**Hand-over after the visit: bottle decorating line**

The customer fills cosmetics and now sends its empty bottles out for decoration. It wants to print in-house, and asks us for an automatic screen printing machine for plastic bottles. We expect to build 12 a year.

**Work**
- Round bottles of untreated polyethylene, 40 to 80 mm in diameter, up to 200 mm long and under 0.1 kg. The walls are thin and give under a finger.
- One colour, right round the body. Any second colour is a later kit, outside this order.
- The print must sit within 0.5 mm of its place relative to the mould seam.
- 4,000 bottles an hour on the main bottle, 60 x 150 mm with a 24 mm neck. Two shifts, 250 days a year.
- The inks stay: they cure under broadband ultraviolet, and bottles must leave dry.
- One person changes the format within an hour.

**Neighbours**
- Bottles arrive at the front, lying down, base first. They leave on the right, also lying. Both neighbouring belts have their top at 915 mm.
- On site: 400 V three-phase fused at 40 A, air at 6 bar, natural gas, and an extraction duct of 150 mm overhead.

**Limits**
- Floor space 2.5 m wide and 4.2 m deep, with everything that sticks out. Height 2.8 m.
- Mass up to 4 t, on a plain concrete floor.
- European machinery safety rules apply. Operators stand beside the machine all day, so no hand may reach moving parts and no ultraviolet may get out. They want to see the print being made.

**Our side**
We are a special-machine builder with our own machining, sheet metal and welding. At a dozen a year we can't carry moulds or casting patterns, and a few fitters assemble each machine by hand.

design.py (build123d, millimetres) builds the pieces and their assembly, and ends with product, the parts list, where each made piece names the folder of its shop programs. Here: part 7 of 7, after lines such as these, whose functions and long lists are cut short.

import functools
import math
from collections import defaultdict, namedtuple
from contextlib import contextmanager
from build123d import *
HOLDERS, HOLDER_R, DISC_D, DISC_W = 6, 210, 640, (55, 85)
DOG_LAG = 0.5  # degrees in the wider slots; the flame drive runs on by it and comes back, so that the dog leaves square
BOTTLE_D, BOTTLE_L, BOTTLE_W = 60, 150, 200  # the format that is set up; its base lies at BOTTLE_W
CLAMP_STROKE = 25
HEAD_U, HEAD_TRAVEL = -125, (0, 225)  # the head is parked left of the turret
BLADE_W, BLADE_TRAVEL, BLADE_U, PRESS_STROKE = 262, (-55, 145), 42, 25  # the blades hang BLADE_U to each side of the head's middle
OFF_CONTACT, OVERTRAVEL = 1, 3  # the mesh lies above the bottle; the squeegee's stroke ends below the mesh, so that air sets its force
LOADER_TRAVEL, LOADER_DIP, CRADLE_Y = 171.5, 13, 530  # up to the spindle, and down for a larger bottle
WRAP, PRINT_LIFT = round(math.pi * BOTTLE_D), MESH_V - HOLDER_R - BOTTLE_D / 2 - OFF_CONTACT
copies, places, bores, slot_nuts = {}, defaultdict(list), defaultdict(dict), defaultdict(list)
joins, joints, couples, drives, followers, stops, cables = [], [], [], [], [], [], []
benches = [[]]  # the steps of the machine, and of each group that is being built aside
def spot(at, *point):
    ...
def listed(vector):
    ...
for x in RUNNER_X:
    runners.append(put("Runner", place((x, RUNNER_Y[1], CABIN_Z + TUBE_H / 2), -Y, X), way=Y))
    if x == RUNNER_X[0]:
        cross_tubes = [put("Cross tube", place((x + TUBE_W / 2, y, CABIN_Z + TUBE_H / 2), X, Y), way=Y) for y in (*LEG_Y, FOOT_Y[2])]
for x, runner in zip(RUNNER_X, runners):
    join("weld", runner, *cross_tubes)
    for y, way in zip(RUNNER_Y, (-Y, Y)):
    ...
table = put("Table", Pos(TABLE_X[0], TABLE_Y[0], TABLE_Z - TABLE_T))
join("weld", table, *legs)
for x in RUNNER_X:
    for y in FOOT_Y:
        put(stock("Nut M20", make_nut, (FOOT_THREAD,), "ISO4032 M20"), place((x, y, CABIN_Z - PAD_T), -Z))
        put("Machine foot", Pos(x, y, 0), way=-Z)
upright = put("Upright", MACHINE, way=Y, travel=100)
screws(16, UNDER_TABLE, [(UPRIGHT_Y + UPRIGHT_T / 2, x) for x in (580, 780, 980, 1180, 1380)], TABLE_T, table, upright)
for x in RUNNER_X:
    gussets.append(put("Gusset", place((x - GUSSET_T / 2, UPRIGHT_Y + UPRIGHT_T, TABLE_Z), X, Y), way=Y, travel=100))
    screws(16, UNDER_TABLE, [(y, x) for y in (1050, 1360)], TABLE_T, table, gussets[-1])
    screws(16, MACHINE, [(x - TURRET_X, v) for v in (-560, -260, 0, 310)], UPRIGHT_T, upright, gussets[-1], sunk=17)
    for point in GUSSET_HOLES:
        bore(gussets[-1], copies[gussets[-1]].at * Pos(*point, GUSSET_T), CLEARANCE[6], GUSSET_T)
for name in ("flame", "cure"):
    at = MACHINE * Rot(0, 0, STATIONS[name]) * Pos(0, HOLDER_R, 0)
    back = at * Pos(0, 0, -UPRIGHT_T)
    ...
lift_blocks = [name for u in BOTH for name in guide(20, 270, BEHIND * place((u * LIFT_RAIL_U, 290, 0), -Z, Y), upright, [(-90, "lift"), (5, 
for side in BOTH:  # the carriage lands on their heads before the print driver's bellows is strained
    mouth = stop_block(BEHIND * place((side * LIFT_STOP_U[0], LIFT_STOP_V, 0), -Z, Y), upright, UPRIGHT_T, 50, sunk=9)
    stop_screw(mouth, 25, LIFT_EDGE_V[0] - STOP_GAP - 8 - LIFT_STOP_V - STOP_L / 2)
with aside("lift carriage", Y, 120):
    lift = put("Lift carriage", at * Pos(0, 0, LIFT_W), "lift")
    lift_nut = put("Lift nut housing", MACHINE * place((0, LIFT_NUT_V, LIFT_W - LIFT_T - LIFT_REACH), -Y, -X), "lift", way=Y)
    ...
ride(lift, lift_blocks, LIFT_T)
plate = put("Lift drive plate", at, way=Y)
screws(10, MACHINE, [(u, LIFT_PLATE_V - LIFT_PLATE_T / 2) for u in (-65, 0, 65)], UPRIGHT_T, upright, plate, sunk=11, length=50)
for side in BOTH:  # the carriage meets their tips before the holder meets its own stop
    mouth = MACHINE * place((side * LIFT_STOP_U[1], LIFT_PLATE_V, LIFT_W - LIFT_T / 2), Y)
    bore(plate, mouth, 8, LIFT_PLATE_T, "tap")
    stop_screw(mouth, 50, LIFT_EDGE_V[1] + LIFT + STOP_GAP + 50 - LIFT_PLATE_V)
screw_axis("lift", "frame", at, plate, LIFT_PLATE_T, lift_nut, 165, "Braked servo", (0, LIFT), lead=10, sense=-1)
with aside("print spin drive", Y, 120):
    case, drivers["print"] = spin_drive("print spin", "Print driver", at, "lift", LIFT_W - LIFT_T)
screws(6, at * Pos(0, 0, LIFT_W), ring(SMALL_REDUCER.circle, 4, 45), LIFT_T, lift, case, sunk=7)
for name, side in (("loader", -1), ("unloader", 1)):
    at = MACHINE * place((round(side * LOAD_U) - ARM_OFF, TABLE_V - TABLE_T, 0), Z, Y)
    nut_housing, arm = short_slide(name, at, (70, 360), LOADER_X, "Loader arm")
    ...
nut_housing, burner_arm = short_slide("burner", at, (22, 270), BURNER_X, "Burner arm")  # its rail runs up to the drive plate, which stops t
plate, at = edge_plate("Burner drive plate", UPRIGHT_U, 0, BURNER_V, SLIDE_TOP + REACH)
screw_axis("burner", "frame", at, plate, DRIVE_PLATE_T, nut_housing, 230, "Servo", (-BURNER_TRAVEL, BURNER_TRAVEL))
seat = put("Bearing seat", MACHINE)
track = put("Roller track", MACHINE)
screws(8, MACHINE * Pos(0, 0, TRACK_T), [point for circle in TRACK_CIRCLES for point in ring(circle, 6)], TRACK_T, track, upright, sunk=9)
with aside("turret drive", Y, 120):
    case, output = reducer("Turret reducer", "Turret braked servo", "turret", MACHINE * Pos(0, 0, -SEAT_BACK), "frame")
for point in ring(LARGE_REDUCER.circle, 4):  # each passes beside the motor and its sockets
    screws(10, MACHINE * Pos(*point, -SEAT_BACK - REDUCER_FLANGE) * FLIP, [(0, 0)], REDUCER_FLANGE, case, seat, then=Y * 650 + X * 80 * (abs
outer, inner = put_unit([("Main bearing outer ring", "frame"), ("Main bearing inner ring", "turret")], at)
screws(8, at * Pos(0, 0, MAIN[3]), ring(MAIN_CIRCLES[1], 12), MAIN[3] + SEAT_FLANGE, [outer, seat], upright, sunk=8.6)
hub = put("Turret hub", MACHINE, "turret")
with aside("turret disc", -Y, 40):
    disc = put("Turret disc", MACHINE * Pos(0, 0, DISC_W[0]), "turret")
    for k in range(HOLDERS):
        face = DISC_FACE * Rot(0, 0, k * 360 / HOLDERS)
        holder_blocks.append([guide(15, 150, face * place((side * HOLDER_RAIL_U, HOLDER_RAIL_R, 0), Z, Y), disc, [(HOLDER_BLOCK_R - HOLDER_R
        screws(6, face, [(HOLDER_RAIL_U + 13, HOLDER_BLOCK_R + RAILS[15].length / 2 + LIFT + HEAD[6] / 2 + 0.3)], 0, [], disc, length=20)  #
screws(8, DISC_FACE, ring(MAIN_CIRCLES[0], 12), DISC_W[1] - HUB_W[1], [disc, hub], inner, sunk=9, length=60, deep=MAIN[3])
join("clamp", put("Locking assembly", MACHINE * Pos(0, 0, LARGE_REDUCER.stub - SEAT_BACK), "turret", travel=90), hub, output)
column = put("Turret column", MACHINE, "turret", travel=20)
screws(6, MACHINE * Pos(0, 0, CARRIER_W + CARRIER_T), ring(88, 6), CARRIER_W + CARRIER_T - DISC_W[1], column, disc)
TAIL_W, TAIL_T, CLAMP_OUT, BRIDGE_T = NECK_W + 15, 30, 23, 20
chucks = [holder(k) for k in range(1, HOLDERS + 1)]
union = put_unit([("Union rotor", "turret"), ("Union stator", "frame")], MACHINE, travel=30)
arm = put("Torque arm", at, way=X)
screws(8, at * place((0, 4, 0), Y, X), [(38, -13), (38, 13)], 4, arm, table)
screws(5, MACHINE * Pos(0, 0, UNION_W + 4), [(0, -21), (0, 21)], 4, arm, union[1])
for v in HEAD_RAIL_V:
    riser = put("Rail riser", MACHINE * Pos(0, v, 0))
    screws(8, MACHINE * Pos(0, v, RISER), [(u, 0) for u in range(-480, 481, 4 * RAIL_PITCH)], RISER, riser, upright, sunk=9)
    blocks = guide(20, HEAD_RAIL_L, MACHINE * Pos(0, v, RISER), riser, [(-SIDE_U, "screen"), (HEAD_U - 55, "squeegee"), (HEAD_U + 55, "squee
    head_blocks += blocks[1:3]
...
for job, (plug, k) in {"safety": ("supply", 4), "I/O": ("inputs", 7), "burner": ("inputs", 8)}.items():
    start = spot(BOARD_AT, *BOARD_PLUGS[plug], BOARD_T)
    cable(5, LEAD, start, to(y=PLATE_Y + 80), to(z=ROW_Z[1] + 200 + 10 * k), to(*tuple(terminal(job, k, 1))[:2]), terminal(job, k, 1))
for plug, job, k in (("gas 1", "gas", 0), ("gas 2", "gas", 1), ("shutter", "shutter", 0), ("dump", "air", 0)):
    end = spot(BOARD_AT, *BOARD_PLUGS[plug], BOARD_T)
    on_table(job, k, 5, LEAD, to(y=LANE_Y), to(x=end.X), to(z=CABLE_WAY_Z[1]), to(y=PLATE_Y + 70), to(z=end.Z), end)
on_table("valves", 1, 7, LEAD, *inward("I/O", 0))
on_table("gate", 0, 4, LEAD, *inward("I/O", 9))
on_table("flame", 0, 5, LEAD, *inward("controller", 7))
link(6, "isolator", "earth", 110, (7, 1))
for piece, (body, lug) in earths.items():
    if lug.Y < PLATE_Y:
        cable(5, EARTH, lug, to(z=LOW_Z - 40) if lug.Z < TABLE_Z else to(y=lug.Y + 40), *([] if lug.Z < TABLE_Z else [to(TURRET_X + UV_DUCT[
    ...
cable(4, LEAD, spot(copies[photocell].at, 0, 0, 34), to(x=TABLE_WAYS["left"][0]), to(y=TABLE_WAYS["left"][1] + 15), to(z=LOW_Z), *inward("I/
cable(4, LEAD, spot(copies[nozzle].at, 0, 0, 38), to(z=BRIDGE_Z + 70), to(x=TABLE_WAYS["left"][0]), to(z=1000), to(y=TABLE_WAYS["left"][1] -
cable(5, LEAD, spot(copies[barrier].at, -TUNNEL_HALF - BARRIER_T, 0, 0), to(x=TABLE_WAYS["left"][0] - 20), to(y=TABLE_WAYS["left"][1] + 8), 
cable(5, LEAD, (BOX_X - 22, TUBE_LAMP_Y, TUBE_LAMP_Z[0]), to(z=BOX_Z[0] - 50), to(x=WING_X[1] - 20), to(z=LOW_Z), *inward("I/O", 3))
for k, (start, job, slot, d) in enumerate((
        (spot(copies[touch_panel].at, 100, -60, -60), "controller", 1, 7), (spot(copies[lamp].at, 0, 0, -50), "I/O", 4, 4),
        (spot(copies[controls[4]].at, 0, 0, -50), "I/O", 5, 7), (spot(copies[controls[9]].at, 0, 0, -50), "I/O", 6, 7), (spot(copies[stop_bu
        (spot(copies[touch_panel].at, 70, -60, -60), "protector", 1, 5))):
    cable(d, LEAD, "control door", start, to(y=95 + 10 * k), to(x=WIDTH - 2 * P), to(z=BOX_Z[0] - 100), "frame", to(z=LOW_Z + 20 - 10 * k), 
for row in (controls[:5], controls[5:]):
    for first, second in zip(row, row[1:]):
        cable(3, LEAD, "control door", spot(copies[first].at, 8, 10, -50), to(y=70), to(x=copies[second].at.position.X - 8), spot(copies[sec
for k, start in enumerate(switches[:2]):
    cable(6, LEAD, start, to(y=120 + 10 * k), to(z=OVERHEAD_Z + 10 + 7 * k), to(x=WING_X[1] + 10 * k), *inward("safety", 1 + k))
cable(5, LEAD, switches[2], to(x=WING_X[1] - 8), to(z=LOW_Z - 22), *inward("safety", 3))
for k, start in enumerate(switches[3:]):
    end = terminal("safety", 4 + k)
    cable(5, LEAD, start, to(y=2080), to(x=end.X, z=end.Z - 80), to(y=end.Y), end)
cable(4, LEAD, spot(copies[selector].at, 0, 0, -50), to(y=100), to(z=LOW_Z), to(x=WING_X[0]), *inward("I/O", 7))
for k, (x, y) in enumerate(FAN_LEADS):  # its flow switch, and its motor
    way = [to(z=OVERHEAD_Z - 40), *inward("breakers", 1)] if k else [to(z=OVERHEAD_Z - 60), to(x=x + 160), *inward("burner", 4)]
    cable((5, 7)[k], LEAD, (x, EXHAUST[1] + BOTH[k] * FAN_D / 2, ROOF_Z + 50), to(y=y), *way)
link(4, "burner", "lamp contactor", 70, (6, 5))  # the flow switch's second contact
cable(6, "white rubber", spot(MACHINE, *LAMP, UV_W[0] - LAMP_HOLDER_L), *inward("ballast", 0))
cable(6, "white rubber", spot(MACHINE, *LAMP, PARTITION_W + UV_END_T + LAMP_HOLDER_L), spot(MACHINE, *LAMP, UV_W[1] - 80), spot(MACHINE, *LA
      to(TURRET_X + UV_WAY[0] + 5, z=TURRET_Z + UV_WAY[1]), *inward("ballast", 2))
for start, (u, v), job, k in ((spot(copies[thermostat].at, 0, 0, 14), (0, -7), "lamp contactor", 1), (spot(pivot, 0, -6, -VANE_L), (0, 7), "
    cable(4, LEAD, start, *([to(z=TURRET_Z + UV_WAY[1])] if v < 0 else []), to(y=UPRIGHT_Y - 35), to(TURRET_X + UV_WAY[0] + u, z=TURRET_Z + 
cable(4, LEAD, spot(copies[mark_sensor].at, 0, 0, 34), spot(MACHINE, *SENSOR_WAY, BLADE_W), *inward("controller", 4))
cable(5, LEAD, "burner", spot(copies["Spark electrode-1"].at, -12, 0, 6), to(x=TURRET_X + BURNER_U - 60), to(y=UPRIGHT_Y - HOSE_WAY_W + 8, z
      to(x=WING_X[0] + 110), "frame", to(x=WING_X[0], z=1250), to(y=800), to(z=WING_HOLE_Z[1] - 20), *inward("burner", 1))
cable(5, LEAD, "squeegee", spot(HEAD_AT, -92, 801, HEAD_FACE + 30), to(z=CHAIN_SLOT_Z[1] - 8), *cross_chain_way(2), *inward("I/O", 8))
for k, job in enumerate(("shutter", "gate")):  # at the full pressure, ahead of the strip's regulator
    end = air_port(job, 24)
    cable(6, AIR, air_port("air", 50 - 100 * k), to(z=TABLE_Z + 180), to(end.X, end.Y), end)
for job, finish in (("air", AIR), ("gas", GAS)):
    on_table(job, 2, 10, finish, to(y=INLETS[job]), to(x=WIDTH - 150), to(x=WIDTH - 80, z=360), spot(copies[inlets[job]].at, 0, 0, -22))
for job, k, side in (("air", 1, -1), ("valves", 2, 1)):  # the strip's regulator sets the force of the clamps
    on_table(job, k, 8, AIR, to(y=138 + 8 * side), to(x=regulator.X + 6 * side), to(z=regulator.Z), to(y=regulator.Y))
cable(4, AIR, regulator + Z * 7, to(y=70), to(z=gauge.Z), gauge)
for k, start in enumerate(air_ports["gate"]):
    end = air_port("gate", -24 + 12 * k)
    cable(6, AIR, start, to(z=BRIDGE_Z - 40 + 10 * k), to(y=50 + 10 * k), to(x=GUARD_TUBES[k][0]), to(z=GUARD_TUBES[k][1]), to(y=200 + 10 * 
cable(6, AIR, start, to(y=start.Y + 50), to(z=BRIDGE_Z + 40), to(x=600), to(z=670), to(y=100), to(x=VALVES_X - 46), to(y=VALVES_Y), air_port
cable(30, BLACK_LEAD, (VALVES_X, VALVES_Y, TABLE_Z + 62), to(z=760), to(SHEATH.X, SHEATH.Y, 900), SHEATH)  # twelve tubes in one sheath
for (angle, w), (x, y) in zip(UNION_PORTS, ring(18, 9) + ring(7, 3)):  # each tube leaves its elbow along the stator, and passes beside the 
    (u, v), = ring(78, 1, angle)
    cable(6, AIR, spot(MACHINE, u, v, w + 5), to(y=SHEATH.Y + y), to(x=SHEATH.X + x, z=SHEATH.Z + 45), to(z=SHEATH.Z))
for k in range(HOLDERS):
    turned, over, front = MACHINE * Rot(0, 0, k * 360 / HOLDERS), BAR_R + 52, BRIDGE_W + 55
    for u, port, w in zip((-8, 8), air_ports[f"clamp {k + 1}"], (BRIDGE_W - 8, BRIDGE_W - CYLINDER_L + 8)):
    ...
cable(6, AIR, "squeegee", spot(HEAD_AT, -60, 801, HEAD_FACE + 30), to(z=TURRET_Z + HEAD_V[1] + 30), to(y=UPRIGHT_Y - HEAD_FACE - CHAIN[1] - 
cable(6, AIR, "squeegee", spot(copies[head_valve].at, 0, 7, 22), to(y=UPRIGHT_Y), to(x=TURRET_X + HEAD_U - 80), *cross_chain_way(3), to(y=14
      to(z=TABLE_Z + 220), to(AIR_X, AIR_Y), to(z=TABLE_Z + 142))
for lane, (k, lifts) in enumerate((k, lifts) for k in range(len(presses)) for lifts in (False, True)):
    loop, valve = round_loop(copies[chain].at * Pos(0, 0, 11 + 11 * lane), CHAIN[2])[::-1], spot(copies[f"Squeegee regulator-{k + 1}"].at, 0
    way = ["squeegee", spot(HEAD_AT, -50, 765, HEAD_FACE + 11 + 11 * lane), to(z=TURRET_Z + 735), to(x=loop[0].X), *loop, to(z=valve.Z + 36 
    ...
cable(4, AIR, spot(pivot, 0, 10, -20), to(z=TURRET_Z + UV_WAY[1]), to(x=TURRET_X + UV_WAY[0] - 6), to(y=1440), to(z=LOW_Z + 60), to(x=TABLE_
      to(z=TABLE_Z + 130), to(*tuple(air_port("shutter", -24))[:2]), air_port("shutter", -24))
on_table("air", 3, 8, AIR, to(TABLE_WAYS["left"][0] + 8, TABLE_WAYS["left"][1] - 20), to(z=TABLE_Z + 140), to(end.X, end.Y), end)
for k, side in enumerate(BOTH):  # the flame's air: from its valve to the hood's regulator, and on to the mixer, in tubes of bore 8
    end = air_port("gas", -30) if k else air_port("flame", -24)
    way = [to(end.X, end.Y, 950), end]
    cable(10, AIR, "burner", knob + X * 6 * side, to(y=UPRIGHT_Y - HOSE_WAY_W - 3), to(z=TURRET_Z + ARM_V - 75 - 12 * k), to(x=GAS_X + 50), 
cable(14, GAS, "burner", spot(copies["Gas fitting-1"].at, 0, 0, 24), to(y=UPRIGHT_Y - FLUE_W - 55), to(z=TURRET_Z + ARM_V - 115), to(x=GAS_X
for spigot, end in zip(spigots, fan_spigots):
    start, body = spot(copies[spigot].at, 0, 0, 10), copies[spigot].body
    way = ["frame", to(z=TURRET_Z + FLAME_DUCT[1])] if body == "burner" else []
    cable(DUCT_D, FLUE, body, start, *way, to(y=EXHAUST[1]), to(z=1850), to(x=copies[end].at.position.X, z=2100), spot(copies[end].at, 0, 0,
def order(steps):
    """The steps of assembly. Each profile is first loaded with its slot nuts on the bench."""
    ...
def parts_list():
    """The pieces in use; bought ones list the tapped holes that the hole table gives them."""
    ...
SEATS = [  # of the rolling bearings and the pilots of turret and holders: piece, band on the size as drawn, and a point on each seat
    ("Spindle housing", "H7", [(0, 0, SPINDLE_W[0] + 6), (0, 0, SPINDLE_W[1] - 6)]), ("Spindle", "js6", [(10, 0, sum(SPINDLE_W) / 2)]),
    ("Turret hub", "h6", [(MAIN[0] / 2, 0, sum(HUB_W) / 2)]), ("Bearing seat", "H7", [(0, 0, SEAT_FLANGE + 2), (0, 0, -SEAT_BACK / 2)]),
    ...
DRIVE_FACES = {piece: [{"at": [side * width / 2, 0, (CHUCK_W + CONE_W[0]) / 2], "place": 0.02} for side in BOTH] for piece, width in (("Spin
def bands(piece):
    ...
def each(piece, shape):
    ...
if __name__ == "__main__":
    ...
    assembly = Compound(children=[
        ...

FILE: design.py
        places["Rear mullion"][0] * make_rear_mullion(),  # Rear mullion-1
        places["Left cabinet door"][0] * make_left_cabinet_door(),  # Left cabinet door-1
        places["Right cabinet door"][0] * make_right_cabinet_door(),  # Right cabinet door-1
        places["Lock plug 43"][0] * make_lock_plug(43),  # Lock plug 43-1

        places["Rear cover"][0] * make_rear_cover(),  # Rear cover-1
        places["Isolator cover"][0] * make_isolator_cover(),  # Isolator cover-1
        places["Isolator handle"][0] * make_isolator_handle(),  # Isolator handle-1
        places["Door lug"][0] * make_door_lug(),  # Door lug-1
        *each("Side piece", make_side_piece()),  # Side piece
        places["Guide bridge"][0] * make_guide_bridge(),  # Guide bridge-1
        places["Stand cross bar"][0] * make_stand_cross_bar(),  # Stand cross bar-1
        places["Stand tie"][0] * make_stand_tie(),  # Stand tie-1
        *each("Stand stub", make_stand_stub()),  # Stand stub
        *each("Swivel foot", make_swivel_foot()),  # Swivel foot
        *each("Stand post", make_stand_post()),  # Stand post
        *each("Profile bracket", make_profile_bracket()),  # Profile bracket
        places["Air inlet"][0] * make_panel_device("union", 36, 24, 28),  # Air inlet-1
        *each("Ring nut M28", make_fixing_nut(False, 28)),  # Ring nut M28
        places["Gas inlet"][0] * make_panel_device("union", 36, 24, 28),  # Gas inlet-1
        places["Front roof"][0] * make_front_roof(),  # Front roof-1
        places["Rear roof"][0] * make_rear_roof(),  # Rear roof-1
        places["Exhaust fan"][0] * make_exhaust_fan(),  # Exhaust fan-1
        places["Duct plate"][0] * make_duct_plate(),  # Duct plate-1
        places["Cabinet roof"][0] * make_cabinet_roof(),  # Cabinet roof-1
        places["Mains inlet"][0] * make_panel_device("gland", 40, 32, 32),  # Mains inlet-1
        places["Ring nut M32"][0] * make_fixing_nut(False, 32),  # Ring nut M32-1
        places["Left band"][0] * make_left_band(),  # Left band-1
        places["Right band"][0] * make_right_band(),  # Right band-1
        places["Front band"][0] * make_front_band(),  # Front band-1
        *each("Bow plate", make_bow_plate()),  # Bow plate
        places["Rear band"][0] * make_rear_band(),  # Rear band-1
    ])

    bodies = defaultdict(list, frame=[])
    for name, copy in copies.items():
        bodies[copy.body].append(name)

    product = {
        "name": "Servo screen printing machine for bottles, with a six-position vertical turret",
        "yearly": 12,
        "pieces": parts_list(),
        "bodies": bodies,
        "joins": joins,
        "joints": joints,
        "stops": stops,
        "couples": couples,
        "followers": followers,
        "drives": drives,
        # Supply: 400 V three-phase, 40 A, in 10 mm2 from the roof inlet through isolator, breakers, filter and both contactors to the branch breakers.
        # Drive rail: 400 V behind both contactors, 40 A, for 28 A with all drives at their rating. Each has its own breaker and a lead of 1.5 mm2, the turret 2.5 mm2.
        # Turret motor 8 A, 25 peak, on the 4 kW drive (16 A breaker); lift, screen, squeegee, burner and three spin motors 2.3 A, 7 peak, on 1 kW drives (6 A);
        # loader, unloader and lengthwise motors 1 A, 3 peak, on 400 W drives (4 A). Each has an orange lead with its brake cores, and a green encoder lead.
        # Belt motors 0.4 A and their encoders, from their inverters (4 A). Exhaust fan 0.7 A, from its breaker ahead of the contactors, so that it runs on after a stop.
        # Lamp ballast 8 A, from its breaker (10 A) ahead of the contactors, through the lamp contactor. The terminals call its coil through the safety relay, the fan's flow switch
        # and the lamp housing's thermostat, and dim the ballast to 30% whenever the shutter stays shut for longer than an index.
        # Control rail: 24 V 20 A from the power supply, in 4 mm2 to the circuit protector. Its channels, in 0.75 mm2: controller and flame air valve 2 A; sensors and buttons 2 A; valves and tube lamp 4 A;
        # safety relay with the guard locks 4 A; burner control 2 A; panel PC 3 A; cabinet fan 1 A; and in 1.5 mm2 the drives' logic and brakes, 10 A.
        # Inputs: buttons, selectors; register sensor to the controller's latch; flame electrode and the fan's flow switch to the burner control.
        # Safe 24 V, 2 A, from the safety relay to the valve board: two gas valves, called by the burner control, and shutter and air dump valves, 0.35 A each.
        # The stop button, two guard locks, three door switches and the queue barrier open the safety relay. It drops the valve board at once, so that the gas shuts and its spring shuts the shutter.
        # The drives brake, and after 0.1 s it takes away their torque on two channels and drops both contactors.
        # The front doors stay locked until the operator has asked for a stop, torque has been off for 1 s, and the shutter's sensor reports it shut.
        # The lamp burns on at 30% behind the shut shutter while a door is open. The relay drops its contactor and blocks its ballast for the stop button, or if the shutter isn't shut 0.5 s after a stop.
        # Earth: from the isolator to the bar on the supply plate, and on to base, cabin, drive plate, transformer, the cabinet's floor, roof, doors and rear covers, and UV housing; motors and burner by a core of their leads.
        # Air, 6 bar: inlet, air unit with dump valve, and from there the head's valves, the shutter's valve, the gate's valve, the flame's air valve, and the strip's regulator, which feeds the clamps' and the nozzle's valves.
        # The flame is set on the touch screen while it burns, by its air valve; the hood's regulator limits it to what the burner takes. The mixer's venturi draws the gas through the zero governor.
        # Each holder's regulator blows its bottle up to 1 bar.
        "cables": cables,
        "order": order(benches[0]),
        "tools": [{"on": chuck, "at": listed(spot(copies[chuck].at, 0, 0, BOTTLE_W)), "payload_kg": 0.1} for chuck in chucks],
        "bends": [["Screen mesh-1", "Squeegee blade-1"]],
        # At full rate a cycle takes 0.9 s: 0.3 to index, 0.15 to lift, 0.3 to print and 0.15 to lower; the other stations work meanwhile.
        # The screen prints leftward, and the ink lies between the blades. Each blade comes down 84 behind the other's bead, and only then does the head shift, so that it gathers all the ink.
        "show": [
            {"move": {"loader": LOADER_TRAVEL, "squeegee": -BLADE_U - HEAD_U, "screen": WRAP / 2, "gate": CLAMP_STROKE, "infeed belt": 180, "outfeed belt": 180}, "seconds": 0.6},
            {"move": {"squeegee press": PRESS_STROKE, "gate": 0}, "seconds": 0.3},
            {"move": {"loader": 0, "squeegee": BLADE_U - HEAD_U, "lift": PRINT_LIFT, "squeegee press": PRESS_STROKE - OVERTRAVEL + OFF_CONTACT, "burner": 20, "shutter": 85}, "seconds": 0.6},
            {"move": {"screen": -WRAP / 2, "print spin": 360, "flame spin": 360 + DOG_LAG, "cure spin": 360}, "seconds": 1.5, "steady": True},
            {"move": {"lift": 0, "squeegee press": 0, "flood press": PRESS_STROKE, "flame spin": 360, "burner": 0, "shutter": 0, "unloader": LOADER_TRAVEL}, "seconds": 0.6},
            {"move": {"screen": WRAP / 2, "squeegee": -BLADE_U - HEAD_U, "unloader": 0, "clamp 5": -CLAMP_OUT}, "seconds": 0.7},
            {"move": {"flood press": 0}, "seconds": 0.2},
            {"move": {"turret": -360 / HOLDERS, "squeegee along": 60, "infeed belt": 540, "outfeed belt": 540}, "seconds": 1.1},
            {"move": {"clamp 5": 0, "screen": 0, "squeegee": 0, "squeegee along": 0}, "seconds": 0.4}],
        "tolerances": {piece: {"features": bands(piece)} for piece in (*[seat[0] for seat in SEATS], *DRIVE_FACES)} | {"together": [["Lift carriage", "Lift shoe"]]},
        "spec": {"grams": 3200000, "size": [None, None, HEIGHT], "volts": 400, "watts": 15000, "hot": {"Burner-1": 120, "UV lamp-1": 750},
                 "flows": [{"of": "gas", "bar": 0.05, "in": listed(spot(copies["Gas fitting-1"].at, 0, 0, 22)), "out": listed(spot(copies[ribbon].at, 0, 0, RIBBON_LIP / 2)), "bore": PORT_D}]},
    }
